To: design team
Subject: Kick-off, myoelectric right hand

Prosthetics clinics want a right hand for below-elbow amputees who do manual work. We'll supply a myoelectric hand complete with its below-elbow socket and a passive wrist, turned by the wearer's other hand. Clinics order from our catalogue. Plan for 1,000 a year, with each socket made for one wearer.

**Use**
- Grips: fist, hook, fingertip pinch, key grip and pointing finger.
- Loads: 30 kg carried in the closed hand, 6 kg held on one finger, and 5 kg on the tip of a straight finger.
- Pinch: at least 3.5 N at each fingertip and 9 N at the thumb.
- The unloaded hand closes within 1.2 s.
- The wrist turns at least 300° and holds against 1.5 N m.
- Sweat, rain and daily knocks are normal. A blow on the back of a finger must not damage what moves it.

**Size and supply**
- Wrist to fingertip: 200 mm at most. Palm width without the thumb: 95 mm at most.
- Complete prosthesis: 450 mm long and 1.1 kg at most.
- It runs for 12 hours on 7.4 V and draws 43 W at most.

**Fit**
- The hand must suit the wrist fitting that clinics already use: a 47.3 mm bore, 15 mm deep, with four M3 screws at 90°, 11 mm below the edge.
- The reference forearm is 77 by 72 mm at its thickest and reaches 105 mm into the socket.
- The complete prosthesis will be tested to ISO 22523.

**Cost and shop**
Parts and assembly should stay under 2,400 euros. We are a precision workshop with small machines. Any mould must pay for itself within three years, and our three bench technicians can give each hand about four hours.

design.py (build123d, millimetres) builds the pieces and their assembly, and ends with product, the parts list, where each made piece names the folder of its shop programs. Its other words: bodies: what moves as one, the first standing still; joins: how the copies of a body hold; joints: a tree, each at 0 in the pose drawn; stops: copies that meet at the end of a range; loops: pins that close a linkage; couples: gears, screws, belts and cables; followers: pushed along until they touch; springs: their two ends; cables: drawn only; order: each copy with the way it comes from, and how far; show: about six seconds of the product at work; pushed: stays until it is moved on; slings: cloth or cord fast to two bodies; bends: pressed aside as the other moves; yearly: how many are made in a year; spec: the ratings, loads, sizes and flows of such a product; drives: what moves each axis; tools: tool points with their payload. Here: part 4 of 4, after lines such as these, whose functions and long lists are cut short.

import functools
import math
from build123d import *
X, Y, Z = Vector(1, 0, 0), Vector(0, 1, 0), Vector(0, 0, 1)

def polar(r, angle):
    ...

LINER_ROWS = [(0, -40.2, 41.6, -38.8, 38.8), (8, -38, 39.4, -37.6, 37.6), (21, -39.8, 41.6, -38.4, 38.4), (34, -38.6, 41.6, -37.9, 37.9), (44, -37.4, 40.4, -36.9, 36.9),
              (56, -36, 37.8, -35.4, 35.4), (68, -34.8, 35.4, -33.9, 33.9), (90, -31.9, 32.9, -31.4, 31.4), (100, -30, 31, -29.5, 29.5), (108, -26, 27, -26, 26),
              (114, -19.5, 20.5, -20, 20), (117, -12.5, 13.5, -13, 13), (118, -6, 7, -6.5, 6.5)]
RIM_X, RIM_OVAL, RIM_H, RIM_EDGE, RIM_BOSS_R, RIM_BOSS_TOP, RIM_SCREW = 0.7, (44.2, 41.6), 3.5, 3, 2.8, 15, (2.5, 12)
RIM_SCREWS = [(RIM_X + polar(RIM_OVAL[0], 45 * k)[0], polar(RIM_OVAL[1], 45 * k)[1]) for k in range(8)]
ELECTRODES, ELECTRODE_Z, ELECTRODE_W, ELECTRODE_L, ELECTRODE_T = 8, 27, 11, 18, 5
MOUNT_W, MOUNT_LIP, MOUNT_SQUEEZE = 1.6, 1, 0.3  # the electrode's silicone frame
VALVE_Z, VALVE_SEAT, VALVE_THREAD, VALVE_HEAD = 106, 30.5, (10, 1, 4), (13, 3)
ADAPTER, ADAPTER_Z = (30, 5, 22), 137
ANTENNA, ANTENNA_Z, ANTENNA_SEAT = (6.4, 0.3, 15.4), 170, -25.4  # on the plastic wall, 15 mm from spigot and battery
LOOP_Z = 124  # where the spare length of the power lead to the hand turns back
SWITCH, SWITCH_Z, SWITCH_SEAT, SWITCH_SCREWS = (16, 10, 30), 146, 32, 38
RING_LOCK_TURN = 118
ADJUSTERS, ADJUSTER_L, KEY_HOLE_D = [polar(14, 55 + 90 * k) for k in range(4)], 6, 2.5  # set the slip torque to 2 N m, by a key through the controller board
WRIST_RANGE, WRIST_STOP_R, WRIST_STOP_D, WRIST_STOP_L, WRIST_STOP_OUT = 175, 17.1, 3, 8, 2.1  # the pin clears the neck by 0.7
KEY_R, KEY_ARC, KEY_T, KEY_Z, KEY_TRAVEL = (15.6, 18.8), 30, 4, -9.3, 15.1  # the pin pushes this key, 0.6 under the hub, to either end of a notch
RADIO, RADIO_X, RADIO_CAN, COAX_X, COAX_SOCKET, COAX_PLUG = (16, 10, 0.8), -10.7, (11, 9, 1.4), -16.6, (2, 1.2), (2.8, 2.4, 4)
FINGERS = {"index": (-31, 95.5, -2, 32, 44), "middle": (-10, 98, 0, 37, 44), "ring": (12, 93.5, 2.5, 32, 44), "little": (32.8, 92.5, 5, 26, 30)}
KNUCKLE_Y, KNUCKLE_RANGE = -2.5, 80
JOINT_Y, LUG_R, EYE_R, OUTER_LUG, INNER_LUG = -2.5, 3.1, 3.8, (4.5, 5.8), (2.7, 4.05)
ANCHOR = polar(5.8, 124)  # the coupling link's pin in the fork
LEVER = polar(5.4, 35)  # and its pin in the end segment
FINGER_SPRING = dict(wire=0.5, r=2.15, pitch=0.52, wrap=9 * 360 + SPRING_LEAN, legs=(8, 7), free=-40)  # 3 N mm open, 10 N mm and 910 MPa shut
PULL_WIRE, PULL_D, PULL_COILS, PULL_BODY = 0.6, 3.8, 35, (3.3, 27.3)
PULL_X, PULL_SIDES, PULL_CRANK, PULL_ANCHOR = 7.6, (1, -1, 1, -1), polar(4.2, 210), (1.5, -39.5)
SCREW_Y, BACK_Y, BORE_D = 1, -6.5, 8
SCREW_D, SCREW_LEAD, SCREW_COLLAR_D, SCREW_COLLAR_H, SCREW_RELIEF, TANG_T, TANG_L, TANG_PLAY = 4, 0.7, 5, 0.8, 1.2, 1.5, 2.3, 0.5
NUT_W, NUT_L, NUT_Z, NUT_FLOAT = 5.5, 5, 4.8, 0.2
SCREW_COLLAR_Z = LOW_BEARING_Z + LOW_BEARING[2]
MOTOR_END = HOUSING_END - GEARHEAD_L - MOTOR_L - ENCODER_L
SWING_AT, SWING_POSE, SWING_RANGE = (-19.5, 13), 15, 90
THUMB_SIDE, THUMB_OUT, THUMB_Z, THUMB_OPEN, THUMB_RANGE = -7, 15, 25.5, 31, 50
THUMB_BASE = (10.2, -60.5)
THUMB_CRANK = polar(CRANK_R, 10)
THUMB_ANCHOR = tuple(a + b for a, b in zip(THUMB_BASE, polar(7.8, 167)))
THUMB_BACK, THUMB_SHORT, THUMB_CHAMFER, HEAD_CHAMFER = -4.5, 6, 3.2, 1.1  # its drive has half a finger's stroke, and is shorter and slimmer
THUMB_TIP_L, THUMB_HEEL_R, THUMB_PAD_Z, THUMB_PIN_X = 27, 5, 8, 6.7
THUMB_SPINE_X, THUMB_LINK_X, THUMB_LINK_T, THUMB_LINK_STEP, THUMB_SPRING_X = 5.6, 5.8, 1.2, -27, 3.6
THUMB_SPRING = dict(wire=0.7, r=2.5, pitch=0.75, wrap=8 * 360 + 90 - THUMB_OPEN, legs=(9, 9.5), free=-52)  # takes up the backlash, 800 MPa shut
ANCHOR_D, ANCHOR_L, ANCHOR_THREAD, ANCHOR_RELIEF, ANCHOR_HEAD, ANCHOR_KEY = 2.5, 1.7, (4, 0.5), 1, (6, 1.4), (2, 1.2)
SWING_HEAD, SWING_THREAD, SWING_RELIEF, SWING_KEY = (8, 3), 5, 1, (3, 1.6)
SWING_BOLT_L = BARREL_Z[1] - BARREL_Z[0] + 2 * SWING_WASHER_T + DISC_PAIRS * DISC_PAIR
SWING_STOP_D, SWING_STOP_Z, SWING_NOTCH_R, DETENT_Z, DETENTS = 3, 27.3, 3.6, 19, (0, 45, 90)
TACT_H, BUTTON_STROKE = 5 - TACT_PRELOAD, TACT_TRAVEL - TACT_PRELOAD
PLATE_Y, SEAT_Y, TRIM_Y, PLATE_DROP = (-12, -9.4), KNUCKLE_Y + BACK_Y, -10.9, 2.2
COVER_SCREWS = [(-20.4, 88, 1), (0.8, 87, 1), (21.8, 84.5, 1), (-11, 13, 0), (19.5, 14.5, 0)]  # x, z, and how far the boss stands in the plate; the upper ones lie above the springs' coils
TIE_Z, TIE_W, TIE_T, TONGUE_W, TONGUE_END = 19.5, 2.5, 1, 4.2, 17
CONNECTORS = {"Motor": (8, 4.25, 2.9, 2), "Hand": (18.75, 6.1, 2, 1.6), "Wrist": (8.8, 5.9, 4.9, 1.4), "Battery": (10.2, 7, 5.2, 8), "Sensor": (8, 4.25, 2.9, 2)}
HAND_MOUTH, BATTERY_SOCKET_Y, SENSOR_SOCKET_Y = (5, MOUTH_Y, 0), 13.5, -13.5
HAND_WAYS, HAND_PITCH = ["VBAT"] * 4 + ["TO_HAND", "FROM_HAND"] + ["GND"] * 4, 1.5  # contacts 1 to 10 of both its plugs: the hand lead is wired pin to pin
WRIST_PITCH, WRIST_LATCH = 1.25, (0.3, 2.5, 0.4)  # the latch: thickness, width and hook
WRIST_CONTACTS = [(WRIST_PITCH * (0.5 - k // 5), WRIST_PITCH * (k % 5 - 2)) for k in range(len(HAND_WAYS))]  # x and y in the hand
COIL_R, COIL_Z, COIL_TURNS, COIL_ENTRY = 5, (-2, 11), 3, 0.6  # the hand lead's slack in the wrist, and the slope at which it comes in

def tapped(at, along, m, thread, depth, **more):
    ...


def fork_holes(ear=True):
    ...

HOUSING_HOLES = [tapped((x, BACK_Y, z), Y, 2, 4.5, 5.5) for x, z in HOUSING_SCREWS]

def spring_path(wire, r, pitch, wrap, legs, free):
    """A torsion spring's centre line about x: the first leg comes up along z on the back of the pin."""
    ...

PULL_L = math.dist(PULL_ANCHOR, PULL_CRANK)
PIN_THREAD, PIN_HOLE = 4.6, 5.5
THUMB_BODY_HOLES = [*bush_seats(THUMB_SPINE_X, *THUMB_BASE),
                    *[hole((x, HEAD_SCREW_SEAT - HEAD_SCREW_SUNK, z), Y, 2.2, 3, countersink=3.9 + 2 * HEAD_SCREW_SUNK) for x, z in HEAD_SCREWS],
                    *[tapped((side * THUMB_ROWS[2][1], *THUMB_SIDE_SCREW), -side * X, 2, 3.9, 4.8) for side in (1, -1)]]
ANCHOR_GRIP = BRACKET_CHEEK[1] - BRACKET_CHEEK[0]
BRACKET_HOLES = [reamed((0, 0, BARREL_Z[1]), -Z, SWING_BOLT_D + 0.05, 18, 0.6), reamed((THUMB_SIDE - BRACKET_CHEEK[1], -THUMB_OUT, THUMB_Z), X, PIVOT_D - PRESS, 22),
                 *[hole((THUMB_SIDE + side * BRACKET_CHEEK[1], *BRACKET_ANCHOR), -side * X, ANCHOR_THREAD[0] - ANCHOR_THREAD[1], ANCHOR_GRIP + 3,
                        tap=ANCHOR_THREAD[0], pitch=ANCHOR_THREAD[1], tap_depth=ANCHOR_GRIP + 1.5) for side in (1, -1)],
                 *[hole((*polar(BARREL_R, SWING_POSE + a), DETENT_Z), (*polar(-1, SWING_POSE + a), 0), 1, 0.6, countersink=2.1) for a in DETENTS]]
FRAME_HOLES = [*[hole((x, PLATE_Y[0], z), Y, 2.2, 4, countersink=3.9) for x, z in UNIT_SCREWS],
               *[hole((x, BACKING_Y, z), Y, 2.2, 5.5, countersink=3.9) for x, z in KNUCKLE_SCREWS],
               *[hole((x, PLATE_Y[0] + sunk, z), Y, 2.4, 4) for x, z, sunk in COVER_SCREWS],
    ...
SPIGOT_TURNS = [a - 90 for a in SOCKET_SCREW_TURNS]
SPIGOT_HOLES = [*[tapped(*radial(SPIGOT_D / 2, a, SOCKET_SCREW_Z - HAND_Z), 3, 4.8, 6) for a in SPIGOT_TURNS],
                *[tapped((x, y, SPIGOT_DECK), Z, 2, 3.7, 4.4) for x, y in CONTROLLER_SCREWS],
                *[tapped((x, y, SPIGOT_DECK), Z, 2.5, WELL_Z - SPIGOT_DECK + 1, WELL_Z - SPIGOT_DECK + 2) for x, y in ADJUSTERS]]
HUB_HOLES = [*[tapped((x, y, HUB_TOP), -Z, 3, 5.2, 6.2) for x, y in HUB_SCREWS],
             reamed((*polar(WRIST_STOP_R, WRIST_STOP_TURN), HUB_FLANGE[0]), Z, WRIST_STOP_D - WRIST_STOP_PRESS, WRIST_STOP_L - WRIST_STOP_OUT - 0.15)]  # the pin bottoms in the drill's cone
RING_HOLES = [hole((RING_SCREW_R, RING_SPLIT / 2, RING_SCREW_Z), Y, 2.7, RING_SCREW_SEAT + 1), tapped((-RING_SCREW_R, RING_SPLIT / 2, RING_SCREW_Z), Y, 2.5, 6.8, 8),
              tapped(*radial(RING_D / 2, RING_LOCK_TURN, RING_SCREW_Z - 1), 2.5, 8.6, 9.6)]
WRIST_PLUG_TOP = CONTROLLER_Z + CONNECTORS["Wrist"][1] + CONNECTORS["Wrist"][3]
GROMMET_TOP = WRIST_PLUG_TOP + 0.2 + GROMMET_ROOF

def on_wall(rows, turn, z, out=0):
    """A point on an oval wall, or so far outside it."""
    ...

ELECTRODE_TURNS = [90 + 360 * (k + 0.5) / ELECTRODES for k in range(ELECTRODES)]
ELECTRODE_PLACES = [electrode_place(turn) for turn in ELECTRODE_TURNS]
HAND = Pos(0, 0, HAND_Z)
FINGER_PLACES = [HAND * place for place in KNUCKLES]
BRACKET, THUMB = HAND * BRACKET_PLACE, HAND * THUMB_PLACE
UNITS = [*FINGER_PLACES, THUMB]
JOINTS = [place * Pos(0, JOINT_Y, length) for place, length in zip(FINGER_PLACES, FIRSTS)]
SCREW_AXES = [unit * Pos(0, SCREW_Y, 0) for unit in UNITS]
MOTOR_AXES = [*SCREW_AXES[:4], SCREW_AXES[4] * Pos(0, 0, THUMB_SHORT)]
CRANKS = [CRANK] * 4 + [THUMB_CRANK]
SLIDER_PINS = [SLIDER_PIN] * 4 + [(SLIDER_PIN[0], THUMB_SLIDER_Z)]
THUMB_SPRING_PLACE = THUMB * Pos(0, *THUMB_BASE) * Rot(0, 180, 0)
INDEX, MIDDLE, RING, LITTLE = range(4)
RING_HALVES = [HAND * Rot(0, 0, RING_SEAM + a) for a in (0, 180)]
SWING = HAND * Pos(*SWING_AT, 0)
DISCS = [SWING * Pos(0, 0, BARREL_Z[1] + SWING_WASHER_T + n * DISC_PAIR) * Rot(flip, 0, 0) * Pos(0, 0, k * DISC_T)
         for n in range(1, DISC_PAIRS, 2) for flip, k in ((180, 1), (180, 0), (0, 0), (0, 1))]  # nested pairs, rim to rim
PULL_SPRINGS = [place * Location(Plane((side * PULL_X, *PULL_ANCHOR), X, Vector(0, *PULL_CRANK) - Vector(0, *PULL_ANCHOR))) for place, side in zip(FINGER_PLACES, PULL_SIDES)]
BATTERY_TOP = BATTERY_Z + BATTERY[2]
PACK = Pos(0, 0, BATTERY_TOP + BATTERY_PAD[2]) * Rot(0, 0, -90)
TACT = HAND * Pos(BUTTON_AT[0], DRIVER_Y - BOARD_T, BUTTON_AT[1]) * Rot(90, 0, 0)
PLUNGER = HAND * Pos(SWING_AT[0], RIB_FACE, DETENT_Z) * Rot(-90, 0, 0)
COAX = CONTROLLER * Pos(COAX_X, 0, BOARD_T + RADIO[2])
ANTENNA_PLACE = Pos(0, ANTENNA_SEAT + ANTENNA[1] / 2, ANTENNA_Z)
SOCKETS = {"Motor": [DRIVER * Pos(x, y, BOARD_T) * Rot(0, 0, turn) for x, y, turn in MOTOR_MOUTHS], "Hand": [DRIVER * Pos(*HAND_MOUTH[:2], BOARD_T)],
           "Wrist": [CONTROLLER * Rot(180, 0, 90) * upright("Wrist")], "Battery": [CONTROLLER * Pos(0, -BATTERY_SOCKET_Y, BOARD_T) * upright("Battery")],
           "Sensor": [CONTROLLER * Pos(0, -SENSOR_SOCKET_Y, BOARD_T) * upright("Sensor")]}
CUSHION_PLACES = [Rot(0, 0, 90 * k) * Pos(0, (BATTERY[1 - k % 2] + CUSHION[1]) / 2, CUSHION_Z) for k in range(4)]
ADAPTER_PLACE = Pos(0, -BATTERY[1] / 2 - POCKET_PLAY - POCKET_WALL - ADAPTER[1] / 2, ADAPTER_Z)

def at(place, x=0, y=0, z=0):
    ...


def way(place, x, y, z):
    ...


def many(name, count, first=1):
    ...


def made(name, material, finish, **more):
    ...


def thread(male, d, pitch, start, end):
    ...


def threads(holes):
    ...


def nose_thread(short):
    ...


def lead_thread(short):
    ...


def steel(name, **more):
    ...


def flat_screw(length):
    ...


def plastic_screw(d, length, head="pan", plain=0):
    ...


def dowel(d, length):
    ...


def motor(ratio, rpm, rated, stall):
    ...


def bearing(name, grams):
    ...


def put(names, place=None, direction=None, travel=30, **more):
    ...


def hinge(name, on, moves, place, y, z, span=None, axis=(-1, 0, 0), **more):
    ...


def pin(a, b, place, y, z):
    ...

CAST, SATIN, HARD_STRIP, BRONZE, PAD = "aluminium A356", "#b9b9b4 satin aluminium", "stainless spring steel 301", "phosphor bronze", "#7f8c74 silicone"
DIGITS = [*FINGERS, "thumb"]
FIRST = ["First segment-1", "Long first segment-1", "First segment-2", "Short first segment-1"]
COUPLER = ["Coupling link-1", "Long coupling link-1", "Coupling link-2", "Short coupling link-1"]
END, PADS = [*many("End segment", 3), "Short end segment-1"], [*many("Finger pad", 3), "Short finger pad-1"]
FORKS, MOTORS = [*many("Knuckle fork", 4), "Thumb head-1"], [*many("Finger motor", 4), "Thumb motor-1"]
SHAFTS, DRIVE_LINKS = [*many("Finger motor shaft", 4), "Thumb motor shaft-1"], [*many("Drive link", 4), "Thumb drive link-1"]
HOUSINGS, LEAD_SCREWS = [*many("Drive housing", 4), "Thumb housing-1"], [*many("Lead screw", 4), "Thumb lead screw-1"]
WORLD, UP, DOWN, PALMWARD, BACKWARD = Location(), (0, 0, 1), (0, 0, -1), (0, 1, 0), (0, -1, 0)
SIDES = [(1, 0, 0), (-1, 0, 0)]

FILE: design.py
FINGER_MOTOR, THUMB_MOTOR = motor(16, 1250, 26, 46), motor(35, 570, 57, 100)
PLUNGER_NAME, TACT_NAME = "ball plunger M4 x 9, slot, steel, reinforced, 12 to 22 N", "long-travel tactile switch EVQP1, 6 x 6 x 5, surface mount, 1.3 mm, 3.5 N"
ELECTRODE_NAME = "EMG electrode for suction sockets, with preamplifier, 3.3 V 1 mA, three steel contacts, in a sealing frame"

pieces = {
    **made("Outer socket", "PA12", "#d99a80 gloss paint"), **made("Inner socket", "PA12", "#e8e2d6 paint"),
    **made("Wrist spigot", "aluminium 6061-T6", SATIN, threads=threads(SPIGOT_HOLES)), **made("Wrist hub", "aluminium 6061-T6", SATIN, threads=threads(HUB_HOLES)),
    **made("Wrist ring half", "aluminium 6061-T6", SATIN, threads=threads(RING_HOLES)), **made("Wrist bush", "acetal (POM)", "white plastic"),
    **made("Friction ring", "acetal (POM)", "black plastic"), **made("Thrust disc", HARD_STRIP, "stainless steel"), **made("Pressure ring", HARD_STRIP, "stainless steel"),
    **made("Wrist stop key", "stainless steel 304", "stainless steel"), **made("Wrist grommet", "silicone", PAD), **made("Drive shutter", "stainless steel 304", "stainless steel"),
    **made("Controller board", "FR4", "green"), **made("Driver board", "FR4", "green"),
    **made("Palm frame", CAST, SATIN, threads=threads(FRAME_HOLES)),
    **made("Drive housing", "aluminium 6061-T6", "aluminium", threads=[*threads(HOUSING_HOLES), nose_thread(0)]), **made("Thumb housing", "aluminium 6061-T6", "aluminium", threads=[nose_thread(THUMB_SHORT)]),
    **made("Lead screw", "stainless steel 420", "stainless steel", threads=[lead_thread(0)]), **made("Thumb lead screw", "stainless steel 420", "stainless steel", threads=[lead_thread(THUMB_SHORT)]),
    **made("Slider", "sintered stainless steel", "stainless steel"), **made("Drive nut", "sintered bronze", "bronze", threads=[thread(False, SCREW_D, SCREW_LEAD, (0, 0, NUT_L), (0, 0, 0))]),
    **made("Knuckle fork", CAST, SATIN, threads=threads(fork_holes())), **made("Thumb head", "stainless steel 316", "stainless steel", threads=threads(fork_holes(ear=False))),
    **made("Thumb bracket", "stainless steel 316", "stainless steel", threads=threads(BRACKET_HOLES)), **made("Thumb body", CAST, SATIN, threads=threads(THUMB_BODY_HOLES)),
    **{k: v for name in ("Drive link", "Thumb drive link", "Coupling link", "Long coupling link", "Short coupling link", "Thumb link") for k, v in made(name, HARD_STRIP, "stainless steel").items()},
    **{k: v for name in ("First segment", "Long first segment", "Short first segment") for k, v in made(name, "stainless steel 17-4 PH", "stainless steel").items()},
    **{k: v for name in ("End segment", "Short end segment", "Thumb tip") for k, v in made(name, CAST, SATIN).items()},
    **{k: v for name in ("Finger pad", "Short finger pad", "Thumb pad", "Glove") for k, v in made(name, "silicone", PAD).items()},
    **{k: v for name in ("Knuckle bush", "Joint bush", "Thumb bush", "Tip bush", "Collar bush", "Swing washer") for k, v in made(name, BRONZE, "bronze").items()},
    **made("Finger spring", HARD_STRIP, "stainless steel", flexible=True), **made("Thumb spring", HARD_STRIP, "stainless steel", flexible=True),
    **made("Spring peg", "stainless steel 303", "stainless steel"),
    **made("Thumb anchor pin", "stainless steel 420", "stainless steel", threads=[thread(True, *ANCHOR_THREAD, (0, 0, -ANCHOR_RELIEF), (0, 0, -ANCHOR_GRIP))]),
    **made("Swing bolt", "stainless steel 303", "stainless steel", threads=[thread(True, 3, 0.5, (0, 0, -SWING_BOLT_L - SWING_RELIEF), (0, 0, -SWING_BOLT_L - SWING_THREAD))]),
    **made("Joint pin", "stainless steel 303", "stainless steel", threads=threads([tapped((0, 0, -2 * OUTER_LUG[1]), Z, 2, PIN_THREAD, PIN_HOLE)])),
    **made("Thumb pin", "stainless steel 303", "stainless steel", threads=threads([tapped((0, 0, -2 * THUMB_PIN_X), Z, 2, PIN_THREAD, PIN_HOLE)])),
    **made("Back cover", "PC-ABS", "#eef0f4 gloss plastic"), **made("Palm shell", "PC-ABS", "#b9bab8 plastic"),
    **made("Button", "PC", "#24382e gloss plastic"), **made("Button seal", "foam", "black foam"),
    "Finger motor": FINGER_MOTOR[0], "Finger motor shaft": FINGER_MOTOR[1], "Thumb motor": THUMB_MOTOR[0], "Thumb motor shaft": THUMB_MOTOR[1],
    "Motor bearing outer": bearing("ball bearing MR84-2RS 4 x 8 x 3", 0.4), "Motor bearing inner": bearing("ball bearing MR84-2RS 4 x 8 x 3", 0.16),
    "Thrust pad": bearing("cylindrical roller DIN 5402, 4 x 4, hardened to 60 HRC", 0.39), "Buffer ring": {"bought": "ORING 6.5x1"}, "Collar seal": {"bought": "ORING 4x1"},
    "Knuckle spring": steel(f"extension spring, stainless, wire {PULL_WIRE}, outside {PULL_D}, {PULL_COILS} coils, crossed hooks, free length 36.8, initial tension 3.7 N, 1 N/mm", material=HARD_STRIP, grams=0.85, flexible=True),
    "Electrode": {"bought": ELECTRODE_NAME, "material": "ABS", "finish": "black plastic", "grams": 3.5},
    "Electrode mount": {"bought": ELECTRODE_NAME, "material": "silicone", "finish": "grey silicone", "grams": 0.6},
    "Socket valve": {"bought": "one-way expulsion valve for suction sockets, thread-forming M10 x 1, with face seal and hand release", "material": "aluminium 6061-T6", "finish": SATIN, "grams": 1.5,
                     "threads": [thread(True, VALVE_THREAD[0], -VALVE_THREAD[1], (0, 0, 0), (0, 0, -VALVE_THREAD[2]))]},
    "Cable tie": {"bought": "cable tie 2.5 x 100, nylon, 80 N", "material": "pa66", "finish": "natural white nylon", "grams": 0.1, "flexible": True},
    **{f"Pack {half}": {"bought": f"XT30 connector, 15 A, {what} cable housing", "material": "PA6", "finish": "yellow plastic", "grams": 0.9} for half, what in (("socket", "shrouded"), ("plug", "plain"))},
    "Radio module": {"bought": "Bluetooth module Raytac MDBT42Q-U512KV2, 3.3 V 15 mA, with U.FL receptacle", "material": "FR4", "finish": "nickel steel", "grams": 0.6},
    "Antenna": {"bought": "self-adhesive flex antenna 2.4 GHz, 15.4 x 6.4, on 150 mm of 1.13 coax", "material": "PET", "finish": "black plastic", "grams": 0.06},
    "Antenna plug": {"bought": "U.FL connector, cable plug for 1.13 coax", "material": "phosphor bronze", "finish": "brass", "grams": 0.05},
    "Electrode adapter": {"bought": "eight-channel electrode adapter module, 3.3 V, potted, keyed sockets", "material": "ABS", "finish": "black plastic", "grams": 6},
    "Battery": {"bought": "lithium polymer battery 2S 7.4 V 2400 mAh, 71 x 37 x 20, with protection board and thermistor, 8 A", "material": "lithium polymer", "finish": "blue plastic", "grams": 105},
    "Battery pad": {"bought": "double-sided acrylic foam tape, 16 wide, 1 thick", "material": "foam", "finish": "dark grey foam", "grams": 0.3},
    "Battery cushion": {"bought": "self-adhesive polyethylene foam pad, 3 thick", "material": "foam", "finish": "dark grey foam", "grams": 0.1},
    "Switch unit": {"bought": "power switch and USB-C charger unit for 2S lithium, 8.4 V 8 A, with 7.5 A fuse, potted, two flying leads", "material": "ABS", "finish": "black plastic", "grams": 12},
    "Wave spring": {"bought": "nested wave spring, two turns of 0.4, four waves, 24.4 x 30, stainless, 3.3 free, 285 N at 2.3 mm", "material": "stainless spring steel 301", "finish": "stainless steel", "grams": 1.5, "flexible": True},
    "Disc spring": {"bought": "disc spring DIN 2093 A, 8 x 4.2 x 0.4, 210 N", "material": "spring steel 51CrV4", "finish": "phosphated, dark grey", "grams": 0.11, "flexible": True},
    "Wrist seal": {"bought": "ORING 19x1.5"},
    "Controller spacer": {"bought": "round spacer M2 x 4, bore 2.2, outside 4, nylon", "material": "PA6", "finish": "white plastic", "grams": 0.03},
    "Plunger body": {"bought": PLUNGER_NAME, "material": "mild steel", "finish": "blackened steel", "grams": 0.67, "threads": [thread(True, 4, 0.7, (0, 0, -9), (0, 0, 0))]},
    "Plunger ball": {"bought": PLUNGER_NAME, "material": "hardened steel", "finish": "hardened steel", "grams": 0.064},
    "Tactile switch": {"bought": TACT_NAME, "material": "pa6", "finish": "black plastic", "grams": 0.25},
    "Tactile plunger": {"bought": TACT_NAME, "material": "pom", "finish": "grey plastic", "grams": 0.025},
    **{f"{kind} {half}": {"bought": f"{family}, {what}", "material": "PA6", "finish": finish, "grams": grams}
       for kind, family, finish, grams in (("Motor", "JST SH connector, 6 ways, side entry", "#e9e2cf plastic", 0.1), ("Hand", "Molex Pico-Lock 1.5 connector, 10 ways, 2 A each on 26 AWG", "black plastic", 0.2),
                                           ("Wrist", "Harwin Gecko connector with latches, 10 ways, 2 A each", "black plastic", 0.4), ("Battery", "XT30 connector, 15 A", "yellow plastic", 0.9),
                                           ("Sensor", "JST SH connector, 6 ways, top entry", "#e9e2cf plastic", 0.1)) for half, what in (("socket", "board header"), ("plug", "cable housing"))},
    "Unit screw": flat_screw(6), "Fork screw": flat_screw(8), "Thumb screw": flat_screw(4),
    "Rim screw": plastic_screw(*RIM_SCREW, "countersunk", 1.1), "Switch screw": plastic_screw(2.2, 6), "Cover screw": plastic_screw(2.2, 7),
    "Slider pin": dowel(2, 5), "Knuckle pin": dowel(3, 14), "Anchor pin": dowel(2, 6), "Crank pin": dowel(2, 10), "Lever pin": dowel(2, 8), "Thumb crank pin": dowel(2, 14),
    "Thumb base pin": dowel(3, 20), "Swing stop pin": dowel(SWING_STOP_D, 10), "Wrist stop pin": dowel(WRIST_STOP_D, WRIST_STOP_L),
    **{name: steel(size) for name, size in {
        "Socket screw": "ISO7045 M3x6", "Ring screw": "ISO4762 M2.5x10", "Ring set screw": "ISO4026 M2.5x8", "Controller screw": "ISO7045 M2x8", "Hub screw": "ISO4762 M3x10", "Joint screw": "ISO7045 M2x4",
        "Board screw": "ISO7045 M2x4", "Shell screw": "ISO7045 M2x5", "Thumb set screw": "ISO4026 M2x3", "Wrist set screw": f"ISO4026 M2.5x{ADJUSTER_L}", "Apron screw": "ISO7045 M1.6x5"}.items()},
}

bodies = {
    "socket": ["Outer socket-1"],
    "palm": ["Palm frame-1", "Wrist hub-1", "Wrist seal-1", "Wrist stop pin-1", *many("Hub screw", 4), *many("Unit screw", 8), *many("Fork screw", 8), "Driver board-1", *many("Board screw", 4), "Tactile switch-1",
             "Back cover-1", "Button seal-1", *many("Cover screw", len(COVER_SCREWS)), "Palm shell-1", *many("Shell screw", 4), "Glove-1", "Swing bolt-1", "Swing stop pin-1", *many("Swing washer", 2),
             *many("Disc spring", len(DISCS)), "Plunger body-1", *many("Anchor pin", 4), *many("Motor socket", 5), *many("Motor plug", 5), "Hand socket-1", "Hand plug-1",
             *many("Knuckle spring", 4), *many("Spring peg", 4, 5), *many("Apron screw", 2), "Cable tie-1"],
    "wrist key": ["Wrist stop key-1"], "button": ["Button-1"], "switch": ["Tactile plunger-1"], "detent": ["Plunger ball-1"],
    "thumb bracket": ["Thumb bracket-1", "Thumb base pin-1", *many("Thumb anchor pin", 2)],
    "thumb": ["Thumb body-1", *many("Thumb bush", 2), *many("Thumb screw", 2), *many("Thumb set screw", 2), "Thumb spring-1"],
    "thumb tip": ["Thumb tip-1", "Thumb pad-1", "Thumb pin-1", "Joint screw-5", "Thumb crank pin-1"],
    "thumb link 1": ["Thumb link-1"], "thumb link 2": ["Thumb link-2"],
}
# Motor noses, joint screws, unit and fork screws, set screws, the thumb's anchor pins, the swing bolt, the plunger and the wrist's lightly pressed stop pin get a removable threadlocker, which is not listed as a join
joins = [["Wrist bush-1", "Wrist spigot-1", "press"], ["Wrist stop pin-1", "Wrist hub-1", "press"], *[[name, "Inner socket-1", "press"] for name in many("Electrode mount", ELECTRODES)],
         *[["Battery-1", name, "glue"] for name in many("Battery pad", 2)], ["Pack socket-1", "Battery pad-2", "glue"], ["Pack plug-1", "Pack socket-1", "press"], ["Cable tie-1", "Palm frame-1", "tie"],
         ["Battery pad-1", "Inner socket-1", "glue"], ["Electrode adapter-1", "Inner socket-1", "glue"], ["Tactile switch-1", "Driver board-1", "solder"],
         ["Swing stop pin-1", "Palm frame-1", "press"], ["Thumb pad-1", "Thumb tip-1", "overmould"], ["Thumb crank pin-1", "Thumb tip-1", "press"],
         *[[name, "Battery-1", "glue"] for name in many("Battery cushion", 4)],
         ["Glove-1", "Thumb body-1", "press"], ["Glove-1", "Palm shell-1", "snap"], ["Glove-1", "Back cover-1", "snap"],
         ["Thumb base pin-1", "Thumb bracket-1", "press"],
         ["Radio module-1", "Controller board-1", "solder"], ["Antenna plug-1", "Radio module-1", "press"], ["Antenna-1", "Outer socket-1", "glue"],
         *[[name, "Thumb body-1", "press"] for name in many("Thumb bush", 2)], *[[name, "Wrist spigot-1", "clamp"] for name in many("Wrist ring half", 2)]]
for kind, places in SOCKETS.items():
    for socket, plug in zip(many(f"{kind} socket", len(places)), many(f"{kind} plug", len(places))):
        joins += [[socket, "Driver board-1" if kind in ("Motor", "Hand") else "Controller board-1", "solder"], [plug, socket, "snap" if kind == "Wrist" else "press"]]
joints = [
    {"name": "wrist", "type": "hinge", "on": "socket", "moves": "palm", "at": at(HAND), "axis": UP, "range": [-WRIST_RANGE, WRIST_RANGE], "holds_by": ["Friction ring-1", "Wrist hub-1"]},
    {"name": "wrist key", "type": "hinge", "on": "socket", "moves": "wrist key", "at": at(HAND, 0, 0, KEY_Z), "axis": UP, "range": [-KEY_TRAVEL, KEY_TRAVEL]},
    {"name": "button", "type": "slide", "on": "palm", "moves": "button", "at": at(TACT, 0, 0, TACT_H), "axis": PALMWARD, "range": [0, BUTTON_STROKE]},
    {"name": "switch", "type": "slide", "on": "palm", "moves": "switch", "at": at(TACT, 0, 0, TACT_H), "axis": PALMWARD, "range": [0, BUTTON_STROKE], "holds_by": ["Tactile switch-1", "Tactile plunger-1"]},
    {"name": "thumb swing", "type": "hinge", "on": "palm", "moves": "thumb bracket", "at": at(SWING, 0, 0, DETENT_Z), "axis": DOWN, "range": [0, SWING_RANGE], "holds_by": ["Swing washer-1", "Thumb bracket-1"]},
    {"name": "detent", "type": "slide", "on": "palm", "moves": "detent", "at": at(PLUNGER), "axis": BACKWARD, "range": [0, 0.8]},
    hinge("thumb base", "thumb bracket", "thumb", THUMB, *THUMB_BASE, [THUMB_OPEN - THUMB_RANGE, THUMB_OPEN], after={"thumb swing": 45}),
    hinge("thumb end", "thumb", "thumb tip", THUMB, 0, 0),
    *[hinge(f"thumb link {k}", "thumb bracket", f"thumb link {k}", THUMB * Pos(side * THUMB_LINK_X, 0, 0), *THUMB_ANCHOR) for k, side in ((1, 1), (2, -1))],
]
loops = [pin(f"thumb link {k}", "thumb tip", THUMB * Pos(side * THUMB_LINK_X, 0, 0), *THUMB_CRANK) for k, side in ((1, 1), (2, -1))]
couples, springs, units = [], [], []


def spring(copy, sizes, place, first, last):
    legs = spring_path(**sizes)
    return {"copy": copy, "from": [first, at(place, *(legs[0] @ 0))], "to": [last, at(place, *(legs[2] @ 1))]}


for k, name in enumerate(FINGERS):
    n, place, joint = k + 1, FINGER_PLACES[k], JOINTS[k]
    bodies |= {f"{name} first": [FIRST[k], f"Knuckle pin-{n}", f"Crank pin-{n}", f"Joint pin-{n}", f"Joint screw-{n}", f"Finger spring-{n}", f"Spring peg-{n}"],
               f"{name} end": [END[k], PADS[k], *many("Joint bush", 2, 2 * n - 1), f"Lever pin-{n}"], f"{name} coupler": [COUPLER[k]]}
    joins += [[f"Knuckle pin-{n}", FIRST[k], "press"], [f"Crank pin-{n}", FIRST[k], "press"], [f"Anchor pin-{n}", FORKS[k], "press"], [f"Lever pin-{n}", END[k], "press"],
              [f"Spring peg-{n}", FIRST[k], "press"], [f"Spring peg-{n + 4}", "Palm frame-1", "press"], [PADS[k], END[k], "overmould"], *[[bush, END[k], "glue"] for bush in many("Joint bush", 2, 2 * n - 1)]]
    joints += [hinge(f"{name} knuckle", "palm", f"{name} first", place, 0, 0, [0, KNUCKLE_RANGE]), hinge(f"{name} middle joint", f"{name} first", f"{name} end", joint, 0, 0),
               hinge(f"{name} coupler", "palm", f"{name} coupler", place, *ANCHOR)]
    loops.append(pin(f"{name} coupler", f"{name} end", joint, *LEVER))
    springs += [spring(f"Finger spring-{n}", FINGER_SPRING, joint, f"{name} first", f"{name} end"),
                {"copy": f"Knuckle spring-{n}", "from": ["palm", at(PULL_SPRINGS[k])], "to": [f"{name} first", at(PULL_SPRINGS[k], 0, 0, PULL_L)]}]
springs.append(spring("Thumb spring-1", THUMB_SPRING, THUMB_SPRING_PLACE, "thumb", "thumb bracket"))

# Threads, tips, bores and link pins of the drives are packed with PTFE grease
for k, name in enumerate(DIGITS):
    n, place, base, pulled = k + 1, UNITS[k], "thumb" if name == "thumb" else "palm", "thumb tip" if name == "thumb" else f"{name} first"
    outer, *inner = ["Collar bush-1"] if name == "thumb" else [f"Motor bearing outer-{n}", f"Motor bearing inner-{n}"]
    bushes = [*many("Knuckle bush", 2, 2 * n - 1), f"Tip bush-{n}"]
    seals = ["Collar seal-1"] if name == "thumb" else []  # folded into the collar bush's groove before the bush goes on
    bodies[base] += [HOUSINGS[k], MOTORS[k], FORKS[k], *bushes, outer, *seals, f"Buffer ring-{n}", f"Thrust pad-{n}"]
    bodies |= {f"{name} screw": [LEAD_SCREWS[k], SHAFTS[k], *inner], f"{name} slider": [f"Slider-{n}", f"Drive nut-{n}", f"Slider pin-{n}"], f"{name} drive link": [DRIVE_LINKS[k]]}
    shutters = [] if name == "thumb" else [f"Drive shutter-{n}"]  # the thumb's drive lies inside its body
    bodies[f"{name} slider"] += shutters
    joins += [[f"Slider pin-{n}", f"Slider-{n}", "press"], *[[bush, FORKS[k], "press"] for bush in bushes], *[[ring, LEAD_SCREWS[k], "glue"] for ring in inner]]  # retaining compound
    joints += [{"name": f"{name} slider", "type": "slide", "on": base, "moves": f"{name} slider", "at": at(place, 0, SCREW_Y, SLIDER_PINS[k][1]), "axis": way(place, *DOWN)},
               hinge(f"{name} drive link", f"{name} slider", f"{name} drive link", place, *SLIDER_PINS[k]),  # the springs keep a finger's link at the end of its slot
               hinge(f"{name} screw", base, f"{name} screw", place, SCREW_Y, SCREW_COLLAR_Z, axis=UP)]
    loops.append(pin(f"{name} drive link", pulled, place, *CRANKS[k]))
    couples.append({"follows": f"{name} screw", "drive": f"{name} slider", "ratio": 360 / SCREW_LEAD, "between": [LEAD_SCREWS[k], f"Drive nut-{n}"]})
    units.append([
        {"group": f"{name} carriage", "steps": [put(f"Slider-{n}"), *[put(copy, place, PALMWARD, 10) for copy in (*shutters, DRIVE_LINKS[k])],
                                                put(f"Slider pin-{n}", place, SIDES[0], 12), put(f"Drive nut-{n}", place, SIDES[0], 10)]},
        *[{"group": "thumb collar", "steps": [put(outer), put(seals, in_place="opened")]}] * bool(seals),
        {"group": f"{name} spindle", "steps": [put(LEAD_SCREWS[k]), put("@thumb collar" if seals else [*inner, outer], place, DOWN, 10), put(f"@{name} carriage", place, UP, 20)]},
        {"group": f"{name} fork", "steps": [put(FORKS[k]), put(f"Thrust pad-{n}", place, DOWN, 10), *[put(bush, place, side, 8) for bush, side in zip(bushes, [*SIDES, DOWN])],
                                            *([put(COUPLER[k], place, UP, 10), put(f"Anchor pin-{n}", place, SIDES[0], 12)] if k < 4 else [])]},
        {"group": f"{name} drive", "steps": [put(HOUSINGS[k]), put(f"Buffer ring-{n}", place, DOWN, 8), put([MOTORS[k], SHAFTS[k]], place, DOWN, 10),
                                             put(f"@{name} spindle", place, UP, 40), put(f"@{name} fork", place, UP, 30)]}])

order = []
for k, name in enumerate(FINGERS):
    n, place = k + 1, FINGER_PLACES[k]
    order += [*units[k],
              {"group": f"{name} tip", "steps": [put(END[k]), put(PADS[k], in_place="poured"),  # pressed on in its mould
                                                 *[put(f"Joint bush-{2 * n - 1 + i}", place, side, 8) for i, side in enumerate(SIDES)]]},
              {"group": f"{name} root", "steps": [put(FIRST[k]), put(f"Spring peg-{n}", place, (PULL_SIDES[k], 0, 0), 6)]},
              {"group": name, "steps": [put(f"@{name} drive"), put(f"@{name} root", place, UP, 50), put(f"Knuckle pin-{n}", place, SIDES[0], 18), put(f"Crank pin-{n}", place, SIDES[0], 16),
                                        put(f"Finger spring-{n}", place, UP, 15), put(f"@{name} tip", place, UP, 20), put(f"Lever pin-{n}", place, SIDES[0], 14),
                                        put(f"Joint pin-{n}", place, SIDES[1], 16), put(f"Joint screw-{n}", place, SIDES[0], 8)]}]

order += [
    *units[4],
    {"group": "thumb end", "steps": [put("Thumb tip-1"), put("Thumb pad-1", in_place="poured")]},  # pressed on in its mould
    {"group": "thumb", "steps": [put("Thumb body-1"), *[put(f"Thumb bush-{i + 1}", THUMB, side, 8) for i, side in enumerate(SIDES)], put("@thumb drive", THUMB, UP, 80),
                                 put(many("Thumb screw", 2), THUMB, BACKWARD, 8), *[put(f"Thumb set screw-{i + 1}", THUMB, side, 6) for i, side in enumerate(SIDES)],
                                 put(many("Thumb link", 2), path=[way(THUMB, 0, 0.9, 2), way(THUMB, 0, 3.1, 27), way(THUMB, 0, 0, 40)]), put("@thumb end", THUMB, UP, 20), put("Thumb crank pin-1", THUMB, SIDES[0], 18),
                                 put("Thumb pin-1", THUMB, SIDES[0], 18), put("Joint screw-5", THUMB, SIDES[1], 8), put("Thumb spring-1", THUMB, PALMWARD, 12)]},
    {"group": "hub", "steps": [put("Wrist hub-1"), put("Wrist stop pin-1", WORLD, DOWN, 10), put("Wrist seal-1", in_place="opened"), put("Friction ring-1", WORLD, UP, 12)]},  # the O-ring is stretched on
    {"group": "controller", "steps": [put("Controller board-1"), put("Wrist socket-1", WORLD, UP, 8), put(["Battery socket-1", "Sensor socket-1", "Radio module-1"], WORLD, DOWN, 8),
                                      put("Wrist plug-1", WORLD, UP, 8), put("Wrist grommet-1", WORLD, UP, 12)]},  # the cores go through the grommet before their contacts are crimped on
    {"group": "spigot", "steps": [put("Wrist spigot-1"), *[put(f"{name}-1", WORLD, UP, 12) for name in ("Wrist bush", "Pressure ring", "Wave spring", "Thrust disc", "Wrist stop key")]]},
    {"group": "swing bolt", "steps": [put("Swing bolt-1"), *[put(name, WORLD, DOWN, 30) for name in reversed(many("Disc spring", len(DISCS)))]]},
    {"group": "board", "steps": [put("Driver board-1"), put(["Tactile switch-1", "Tactile plunger-1"], WORLD, BACKWARD, 8), put([*many("Motor socket", 5), "Hand socket-1"], WORLD, BACKWARD, 8)]},
    {"group": "cover", "steps": [put("Back cover-1"), put("Button seal-1", WORLD, PALMWARD, 25), put("Button-1", WORLD, PALMWARD, 25)]},
    {"group": "hand", "steps": [
        put("Palm frame-1"), put("@hub", WORLD, DOWN, 10), put(many("Hub screw", 4), WORLD, UP, 12), put("@spigot", WORLD, DOWN, 20),
        *[put(f"Wrist ring half-{i + 1}", half, PALMWARD, 35) for i, half in enumerate(RING_HALVES)], *[put(f"Ring screw-{i + 1}", half, PALMWARD, 22) for i, half in enumerate(RING_HALVES)],
        *[put(f"Ring set screw-{i + 1}", half, (*polar(1, RING_LOCK_TURN), 0), 12) for i, half in enumerate(RING_HALVES)],
        put(many("Wrist set screw", len(ADJUSTERS)), WORLD, DOWN, 22),  # only now is the wave spring loaded
        put(many("Controller spacer", 3), WORLD, DOWN, 18), put("@controller", WORLD, DOWN, 22), put(many("Controller screw", 3), WORLD, DOWN, 22), put(many("Spring peg", 4, 5), WORLD, PALMWARD, 15),
        *[step for k, name in enumerate(FINGERS) for step in (put(f"@{name}", FINGER_PLACES[k], UP, 80), put([*many("Fork screw", 2, 2 * k + 1), *many("Unit screw", 2, 2 * k + 1)], WORLD, BACKWARD, 10))],
        put(["Plunger body-1", "Plunger ball-1"], WORLD, PALMWARD, 25), put("Swing stop pin-1", WORLD, PALMWARD, 20), put("Swing washer-1", WORLD, PALMWARD, 20),
        put("Thumb bracket-1", WORLD, PALMWARD, 30), put("Swing washer-2", WORLD, PALMWARD, 20), put("@swing bolt", WORLD, UP, 32),
        put("@thumb", BRACKET, BACKWARD, 40), put("Thumb base pin-1", THUMB, SIDES[1], 25), *[put(f"Thumb anchor pin-{i + 1}", THUMB, side, 6) for i, side in enumerate(SIDES)],
        put("@board", WORLD, BACKWARD, 15), put(many("Board screw", 4), WORLD, BACKWARD, 10),
        *[put(f"{kind} plug-{i + 1}", place, BACKWARD, 6) for kind in ("Motor", "Hand") for i, place in enumerate(SOCKETS[kind])], put("Cable tie-1", in_place="tied"),
        put("@cover", WORLD, BACKWARD, 30), put(many("Cover screw", len(COVER_SCREWS)), WORLD, PALMWARD, 30), *[put(name, WORLD, PALMWARD, 25) for name in many("Knuckle spring", 4)],
        put("Palm shell-1", path=[[0, 12, 0], [6, 0, 0], [0, 40, 0]]), put([*many("Shell screw", 4), *many("Apron screw", 2)], WORLD, PALMWARD, 15),
        put("Glove-1", in_place="opened")]},  # opened: stretched on
    {"group": "cell", "steps": [put("Battery-1"), *[put(f"Battery cushion-{k + 1}", place, PALMWARD, 5) for k, place in enumerate(CUSHION_PLACES)],
                                put("Battery pad-2", WORLD, UP, 5), put("Pack socket-1", WORLD, UP, 5)]},
    {"group": "liner", "steps": [put("Inner socket-1"), *[put([f"Electrode-{k + 1}", f"Electrode mount-{k + 1}"], place, PALMWARD, 12) for k, place in enumerate(ELECTRODE_PLACES)],
                                 put("Battery pad-1", WORLD, UP, 50), put("@cell", WORLD, UP, 50), put("Electrode adapter-1", WORLD, BACKWARD, 10)]},
    put("Outer socket-1"), put("Antenna-1", path=[[0, 12, 0], [0, 0, 50]]), put("Switch unit-1", WORLD, PALMWARD, 16), put(many("Switch screw", 2), WORLD, PALMWARD, 10), put("@liner", WORLD, DOWN, 200),
    put(many("Rim screw", len(RIM_SCREWS)), WORLD, DOWN, 16), put("Socket valve-1", WORLD, PALMWARD, 12), put("Pack plug-1", path=[[-7, 0, 0], [0, 0, 30]]),
    {"group": "wired hand", "steps": [put("@hand"), put(["Battery plug-1", "Sensor plug-1", "Antenna plug-1"], WORLD, DOWN, 20)]},  # held above the socket, out of which the leads reach 50 mm
    put("@wired hand", WORLD, UP, 60), *[put(f"Socket screw-{i + 1}", WORLD, (*polar(1, a), 0), 10) for i, a in enumerate(SPIGOT_TURNS)]]

KNUCKLE_JOINTS, GRIP = [f"{name} knuckle" for name in FINGERS], HAND * Pos(0, 25, 85)


def grip(fingers, thumb, seconds=1, **more):
    return {"move": {**dict(zip(KNUCKLE_JOINTS, fingers)), "thumb base": thumb, **{k.replace("_", " "): v for k, v in more.items()}}, "seconds": seconds}


def lead(d, colours, side, *stops):
    """Cores side by side through (body, point, direction); without a direction they run from the stop before to the stop after."""
    stops, side, cores, before = [(body, Vector(point), *heading) for body, point, *heading in stops], Vector(side), [[] for _ in colours], Vector(stops[0][2]).normalized()
    for k, (body, point, *heading) in enumerate(stops):
        heading = (Vector(heading[0]) if heading else (point - stops[k - 1][1]).normalized() + (stops[k + 1][1] - point).normalized()).normalized()
        side, before = (side - (before + heading) * side.dot(heading) / (1 + before.dot(heading))).normalized(), heading
        for i, core in enumerate(cores):
            core.append([body, [round(v, 2) for v in point + side * d * (i - (len(cores) - 1) / 2)], [round(v, 3) for v in heading]])
    return [{"d": d, "finish": f"{colour} plastic", "through": core} for colour, core in zip(colours, cores)]


def plug_end(body, kind, k=0, inward=1):
    place, (_, _, h, out) = SOCKETS[kind][k], CONNECTORS[kind]
    return body, at(place, 0, -out, h / 2), way(place, 0, inward, 0)


def in_palm(*points):
    return [("palm", at(HAND, *point[:3]), *([point[3:]] if point[3:] else [])) for point in points]


PAIR, TRIO = ("red", "black"), ("red", "grey", "black")


def in_socket(*points):
    return [("socket", point[:3], *([point[3:]] if point[3:] else [])) for point in points]


def electrode_lead(k):
    """Up between the two sockets, then round the dome to the adapter."""
    place, turn, end = ELECTRODE_PLACES[k], ELECTRODE_TURNS[k], Vector(at(ADAPTER_PLACE, 3.5 * (k - (ELECTRODES - 1) / 2)))
    arc = math.degrees(math.atan2(end.Y, end.X)) % 360 - turn
    points = [*[on_wall(LINER_ROWS, turn, z, 0.85) for z in (52, 64, 80, 95)], *[(*polar(r, turn + share * arc), z) for r, share, z in ((29.5, 0.12, 108), (29, 0.5, 117), (25.5, 0.9, 125))]]
    return lead(0.7, TRIO, way(place, *X), *(("socket", at(place, 0, MOUNT_LIP + 0.25, ELECTRODE_L / 2 + z), way(place, 0, lean, 1)) for z, lean in ((-2, 0), (2.6, -0.2))), *(("socket", p) for p in points), ("socket", end, UP))


def hand_core(k, d=0.8):
    """One of the hand lead's cores: they leave the grommet in two rows, are coiled in the wrist, tied to the frame, and fan out to the plug."""
    (row, column), steps, (low, high) = (v / WRIST_PITCH for v in WRIST_CONTACTS[k]), 6 * COIL_TURNS, COIL_Z
    _, _, flat, proud = CONNECTORS["Hand"]
    rise = (high - low) / (2 * math.pi * COIL_R * COIL_TURNS)
    coil = [(*polar(COIL_R + d * row, -60 * i), low + (high - low) * i / steps + d * column, *polar(1, -90 - 60 * i), rise if i > 2 else COIL_ENTRY) for i in range(2, steps + 1)]
    tied = [(HAND_MOUTH[0] + d * column, PLATE_Y[0] - 0.9 - d * row, z, *UP) for z in (TONGUE_END, TIE_Z + TIE_W / 2)]
    return lead(d, [{"VBAT": "red", "GND": "black"}.get(HAND_WAYS[k], "grey")], X, *[("socket", at(HAND, *WRIST_CONTACTS[k], z), UP) for z in (WRIST_PLUG_TOP, GROMMET_TOP)],
                *in_palm(*coil, (HAND_MOUTH[0] + d * row, PLATE_Y[1] + 1.5, high + 0.5 + d * column, *BACKWARD), *tied),
                ("palm", at(SOCKETS["Hand"][0], HAND_PITCH * (k - (len(HAND_WAYS) - 1) / 2), -proud, flat / 2), UP))


MOTOR_WAYS = [in_palm((-27.4, -6.5, 15.2, 0.15, -1, 0), (-27, -13.8, 21.5, -0.1, -0.1, 1), (-31, -14, 35.5, 0, 0, 1)), in_palm((-10.8, -6.8, 18, -0.25, -1, 0), (-12.8, -12, 18.8, -0.5, -0.85, 0.3)),
              in_palm((9.3, -6.8, 13.6, 0.15, -1, 0), (10.6, -12, 14.8, 0.4, -0.8, 0.5)), in_palm((25.8, -6.4, 12.8, 0, -1, 0), (26.7, -13.9, 20.5, 0.15, -0.1, 1), (31, -14, 35.5, 0, 0, 1))]
SWITCH_BACK = Pos(0, SWITCH_SEAT - SWITCH[1], SWITCH_Z + SWITCH[2] / 2 - 4)

# Electrics
# 7.4 V, 6 A peak: battery with its protection -> 20 AWG pair and XT30 -> switch unit (7.5 A fuse, charger, and the power switch, which cuts the drives) -> 20 AWG pair ->
#   XT30 on the controller board -> hand lead through the wrist -> driver board.
# The hand lead has ten 26 AWG cores, pin to pin: four for each pole (8 A) and the serial pair. Between grommet and cable tie, the wrist winds its three loose turns up or down by half a turn.
# The radio's coax leads out of the spigot's cup to an antenna on the socket's wall.
# 3.3 V, 0.25 A: one regulator on each board. The controller's feeds its radio and, by the sensor lead, the adapter and the eight electrodes, each on three cores.
#   The driver board's feeds its processor, the button, the buzzer and the five encoders.
# Index, middle, ring, little and thumb motor, 1.1 A at stall: each has a bridge of four MOSFETs with a shunt, by which the processor holds it to 1 A each way,
#   a red and black pair, and a grey sleeve of four encoder wires. The hardest grip takes 27 mN m to break loose (thumb 59) at a friction of 0.15, and the screw's seals up to 3 (12); a motor has 40 (86), and 36 (78) on a flat battery.
#   Each homes at a third of the duty, with its slider against the fork and the buffer ring behind its screw.
# No brakes: the lead screws lock themselves. The frame is tied to ground by the driver board's screws.
cables = [
    *lead(1.5, PAIR, Y, *in_socket((17.2, 0, BATTERY_TOP, *UP), (12, 0, BATTERY_TOP + 4.9, -1, 0, -0.08)), ("socket", at(PACK, 0, CONNECTORS["Battery"][1], 3), way(PACK, 0, -1, -0.1))),
    *lead(1.5, PAIR, Y, ("socket", at(PACK, 0, -CONNECTORS["Battery"][3], 3), way(PACK, *BACKWARD)),
          *in_socket((-15, 7, BATTERY_TOP + 4, *PALMWARD), (-12, 16, 185, 0.3, 0, -1), (-3.5, 16, 163, *DOWN)), ("socket", at(SWITCH_BACK, -3.5), PALMWARD)),
    *lead(1.5, PAIR, X, ("socket", at(SWITCH_BACK, 3.5), BACKWARD),
          *in_socket((3.5, 16, 151, *DOWN), (1, 16.5, LOOP_Z + 7, *DOWN), (8, 17, LOOP_Z, 1, 0, 0), (15, 17, LOOP_Z + 7, *UP), (12, 16.5, 167, -0.25, 0, 1)), plug_end("socket", "Battery")),
    *lead(1, TRIO, Y, ("socket", at(ADAPTER_PLACE, 0, 0, ADAPTER[2]), UP),
          *in_socket((-6, -18, 167, -1, -0.3, 0), (-12, -21.5, 159, *DOWN), (-10, -22.5, ADAPTER_Z + 11, 0.2, 0, -1), (0, -24, ADAPTER_Z + 3, 1, 0, 0), (9, -22.5, ADAPTER_Z + 12, *UP), (8, -20, 172, -0.1, 0.2, 1)),
          plug_end("socket", "Sensor")),
    *lead(1.13, ["black"], X, ("socket", at(ANTENNA_PLACE, 0, 0.7, ANTENNA[2] / 2), DOWN),
          *in_socket((0, ANTENNA_SEAT + 0.85, ANTENNA_Z - 2, *DOWN), (-4, -27, ADAPTER_Z + 2, *DOWN), (-13, -22.5, LOOP_Z + 5, -0.8, 0.6, 0), (-19.5, -16, ADAPTER_Z + 2, *UP), (-17, -15, 172, *UP), (-12.5, -12, 197, *UP)),
          ("socket", at(COAX, 0, COAX_PLUG[2], COAX_PLUG[1] - 0.8), PALMWARD)),
    *[core for k in range(ELECTRODES) for core in electrode_lead(k)],
    *[core for k in range(len(HAND_WAYS)) for core in hand_core(k)],
    *[core for k in range(4) for core in lead(0.8, TRIO, X, ("palm", at(SCREW_AXES[k], 0, 0, MOTOR_END), way(SCREW_AXES[k], *DOWN)), *MOTOR_WAYS[k], plug_end("palm", "Motor", k))],
    *lead(0.8, TRIO, way(THUMB, *X), ("thumb", at(MOTOR_AXES[4], 0, 0, MOTOR_END), way(THUMB, *DOWN)), ("thumb", at(MOTOR_AXES[4], -1, 3.5, MOTOR_END - 5), way(THUMB, -0.35, 1, -0.4)),
          *in_palm((-17, 25.5, 13.5), (-6, 18.5, 16), (-5, 3, 17.5), (-6, -10, 19)), plug_end("palm", "Motor", 4)),
]

product = {
    "name": "Myoelectric hand on a below-elbow socket", "yearly": 1000, "pieces": pieces, "bodies": bodies, "joins": joins, "joints": joints, "loops": loops, "couples": couples, "springs": springs,
    "stops": [*[{"joint": "wrist", "at": a, "between": ["Wrist stop key-1", "Wrist spigot-1"]} for a in (-WRIST_RANGE, WRIST_RANGE)],
              *[{"joint": "wrist key", "at": a, "between": ["Wrist stop key-1", "Wrist spigot-1"]} for a in (-KEY_TRAVEL, KEY_TRAVEL)],
              *[{"joint": "thumb swing", "at": a, "between": ["Thumb bracket-1", "Swing stop pin-1"]} for a in (0, SWING_RANGE)],
              *[{"joint": joint, "at": 0, "between": [FIRST[k], FORKS[k]]} for k, joint in enumerate(KNUCKLE_JOINTS)],
              {"joint": "button", "at": 0, "between": ["Button-1", "Button seal-1"]}, {"joint": "button", "at": BUTTON_STROKE, "between": ["Button-1", "Tactile plunger-1"]},
              {"joint": "switch", "at": BUTTON_STROKE, "between": ["Tactile plunger-1", "Tactile switch-1"]}],
    "followers": [{"joint": "detent", "between": ["Plunger ball-1", "Thumb bracket-1"], "toward": -1}, {"joint": "switch", "between": ["Tactile plunger-1", "Button-1"], "toward": -1},
                  {"joint": "wrist key", "between": ["Wrist stop key-1", "Wrist stop pin-1"], "pushed": True}],
    "slings": [["Glove-1", "palm", "thumb"]],  # the bellows folds as the thumb swings
    "bends": [["Glove-1", name] for name in ("Thumb bracket-1", "Thumb base pin-1", *many("Thumb anchor pin", 2))],
    # Closing, at the worst point of the stroke: 1 mN m lost at the bearing's seals (thumb: 4 at its O-ring), 0.335 N mm a newton at the greased screw and its tip, 12 % lost at the slider, a lever of 7.3 mm (thumb 7.1); the peak is at 1 A.
    # The fingers open by their springs, the thumb by its motor.
    "drives": [*[{"joint": f"{name} knuckle", "by": [MOTORS[k], SHAFTS[k]], "rated": 0.48, "peak": 0.8, "speed": 85, "brake": False} for k, name in enumerate(FINGERS)],
               {"joint": "thumb base", "by": [MOTORS[4], SHAFTS[4]], "rated": 0.99, "peak": 1.6, "speed": 50, "brake": False}],
    "cables": cables, "order": order,
    "show": [grip((0, 0, 0, 0), -15, 0.8, thumb_swing=70), grip((50, 50, 80, 80), 6), grip((0, 0, 0, 0), -15, 0.8, wrist=120), grip((80, 80, 80, 80), 0, thumb_swing=0),
             grip((0, 80, 80, 80), 8, 0.8), grip((0, 0, 0, 0), 0, 1.4, wrist=0)],
    "tools": [{"on": "Palm frame-1", "at": at(GRIP), "payload_kg": 30},
              *[{"on": PADS[k], "at": at(JOINTS[k], 0, 10, FINGERS[name][4] - 5), "payload_kg": 0.41} for k, name in enumerate(FINGERS)],
              {"on": "Thumb pad-1", "at": at(THUMB, 0, 10.8, THUMB_TIP_L - 6), "payload_kg": 1.0}],
    "spec": {"grams": 970,
             "size": [None, None, 407], "volts": 7.4, "watts": 43, "run_hours": 12,
             "loads": [{"on": END[MIDDLE], "newtons": 50, "way": BACKWARD, "at": at(JOINTS[MIDDLE], 0, 8, FINGERS["middle"][4] - 6)},  # 5 kg on a straight finger
                       {"on": FIRST[INDEX], "newtons": 60, "way": BACKWARD, "at": at(FINGER_PLACES[INDEX], 0, 8, 19)},  # 6 kg held
                       *[{"on": "Palm frame-1", "newtons": 300, "way": pull, "at": at(GRIP)} for pull in (UP, BACKWARD)]]},  # 30 kg, with the arm hanging and level
}
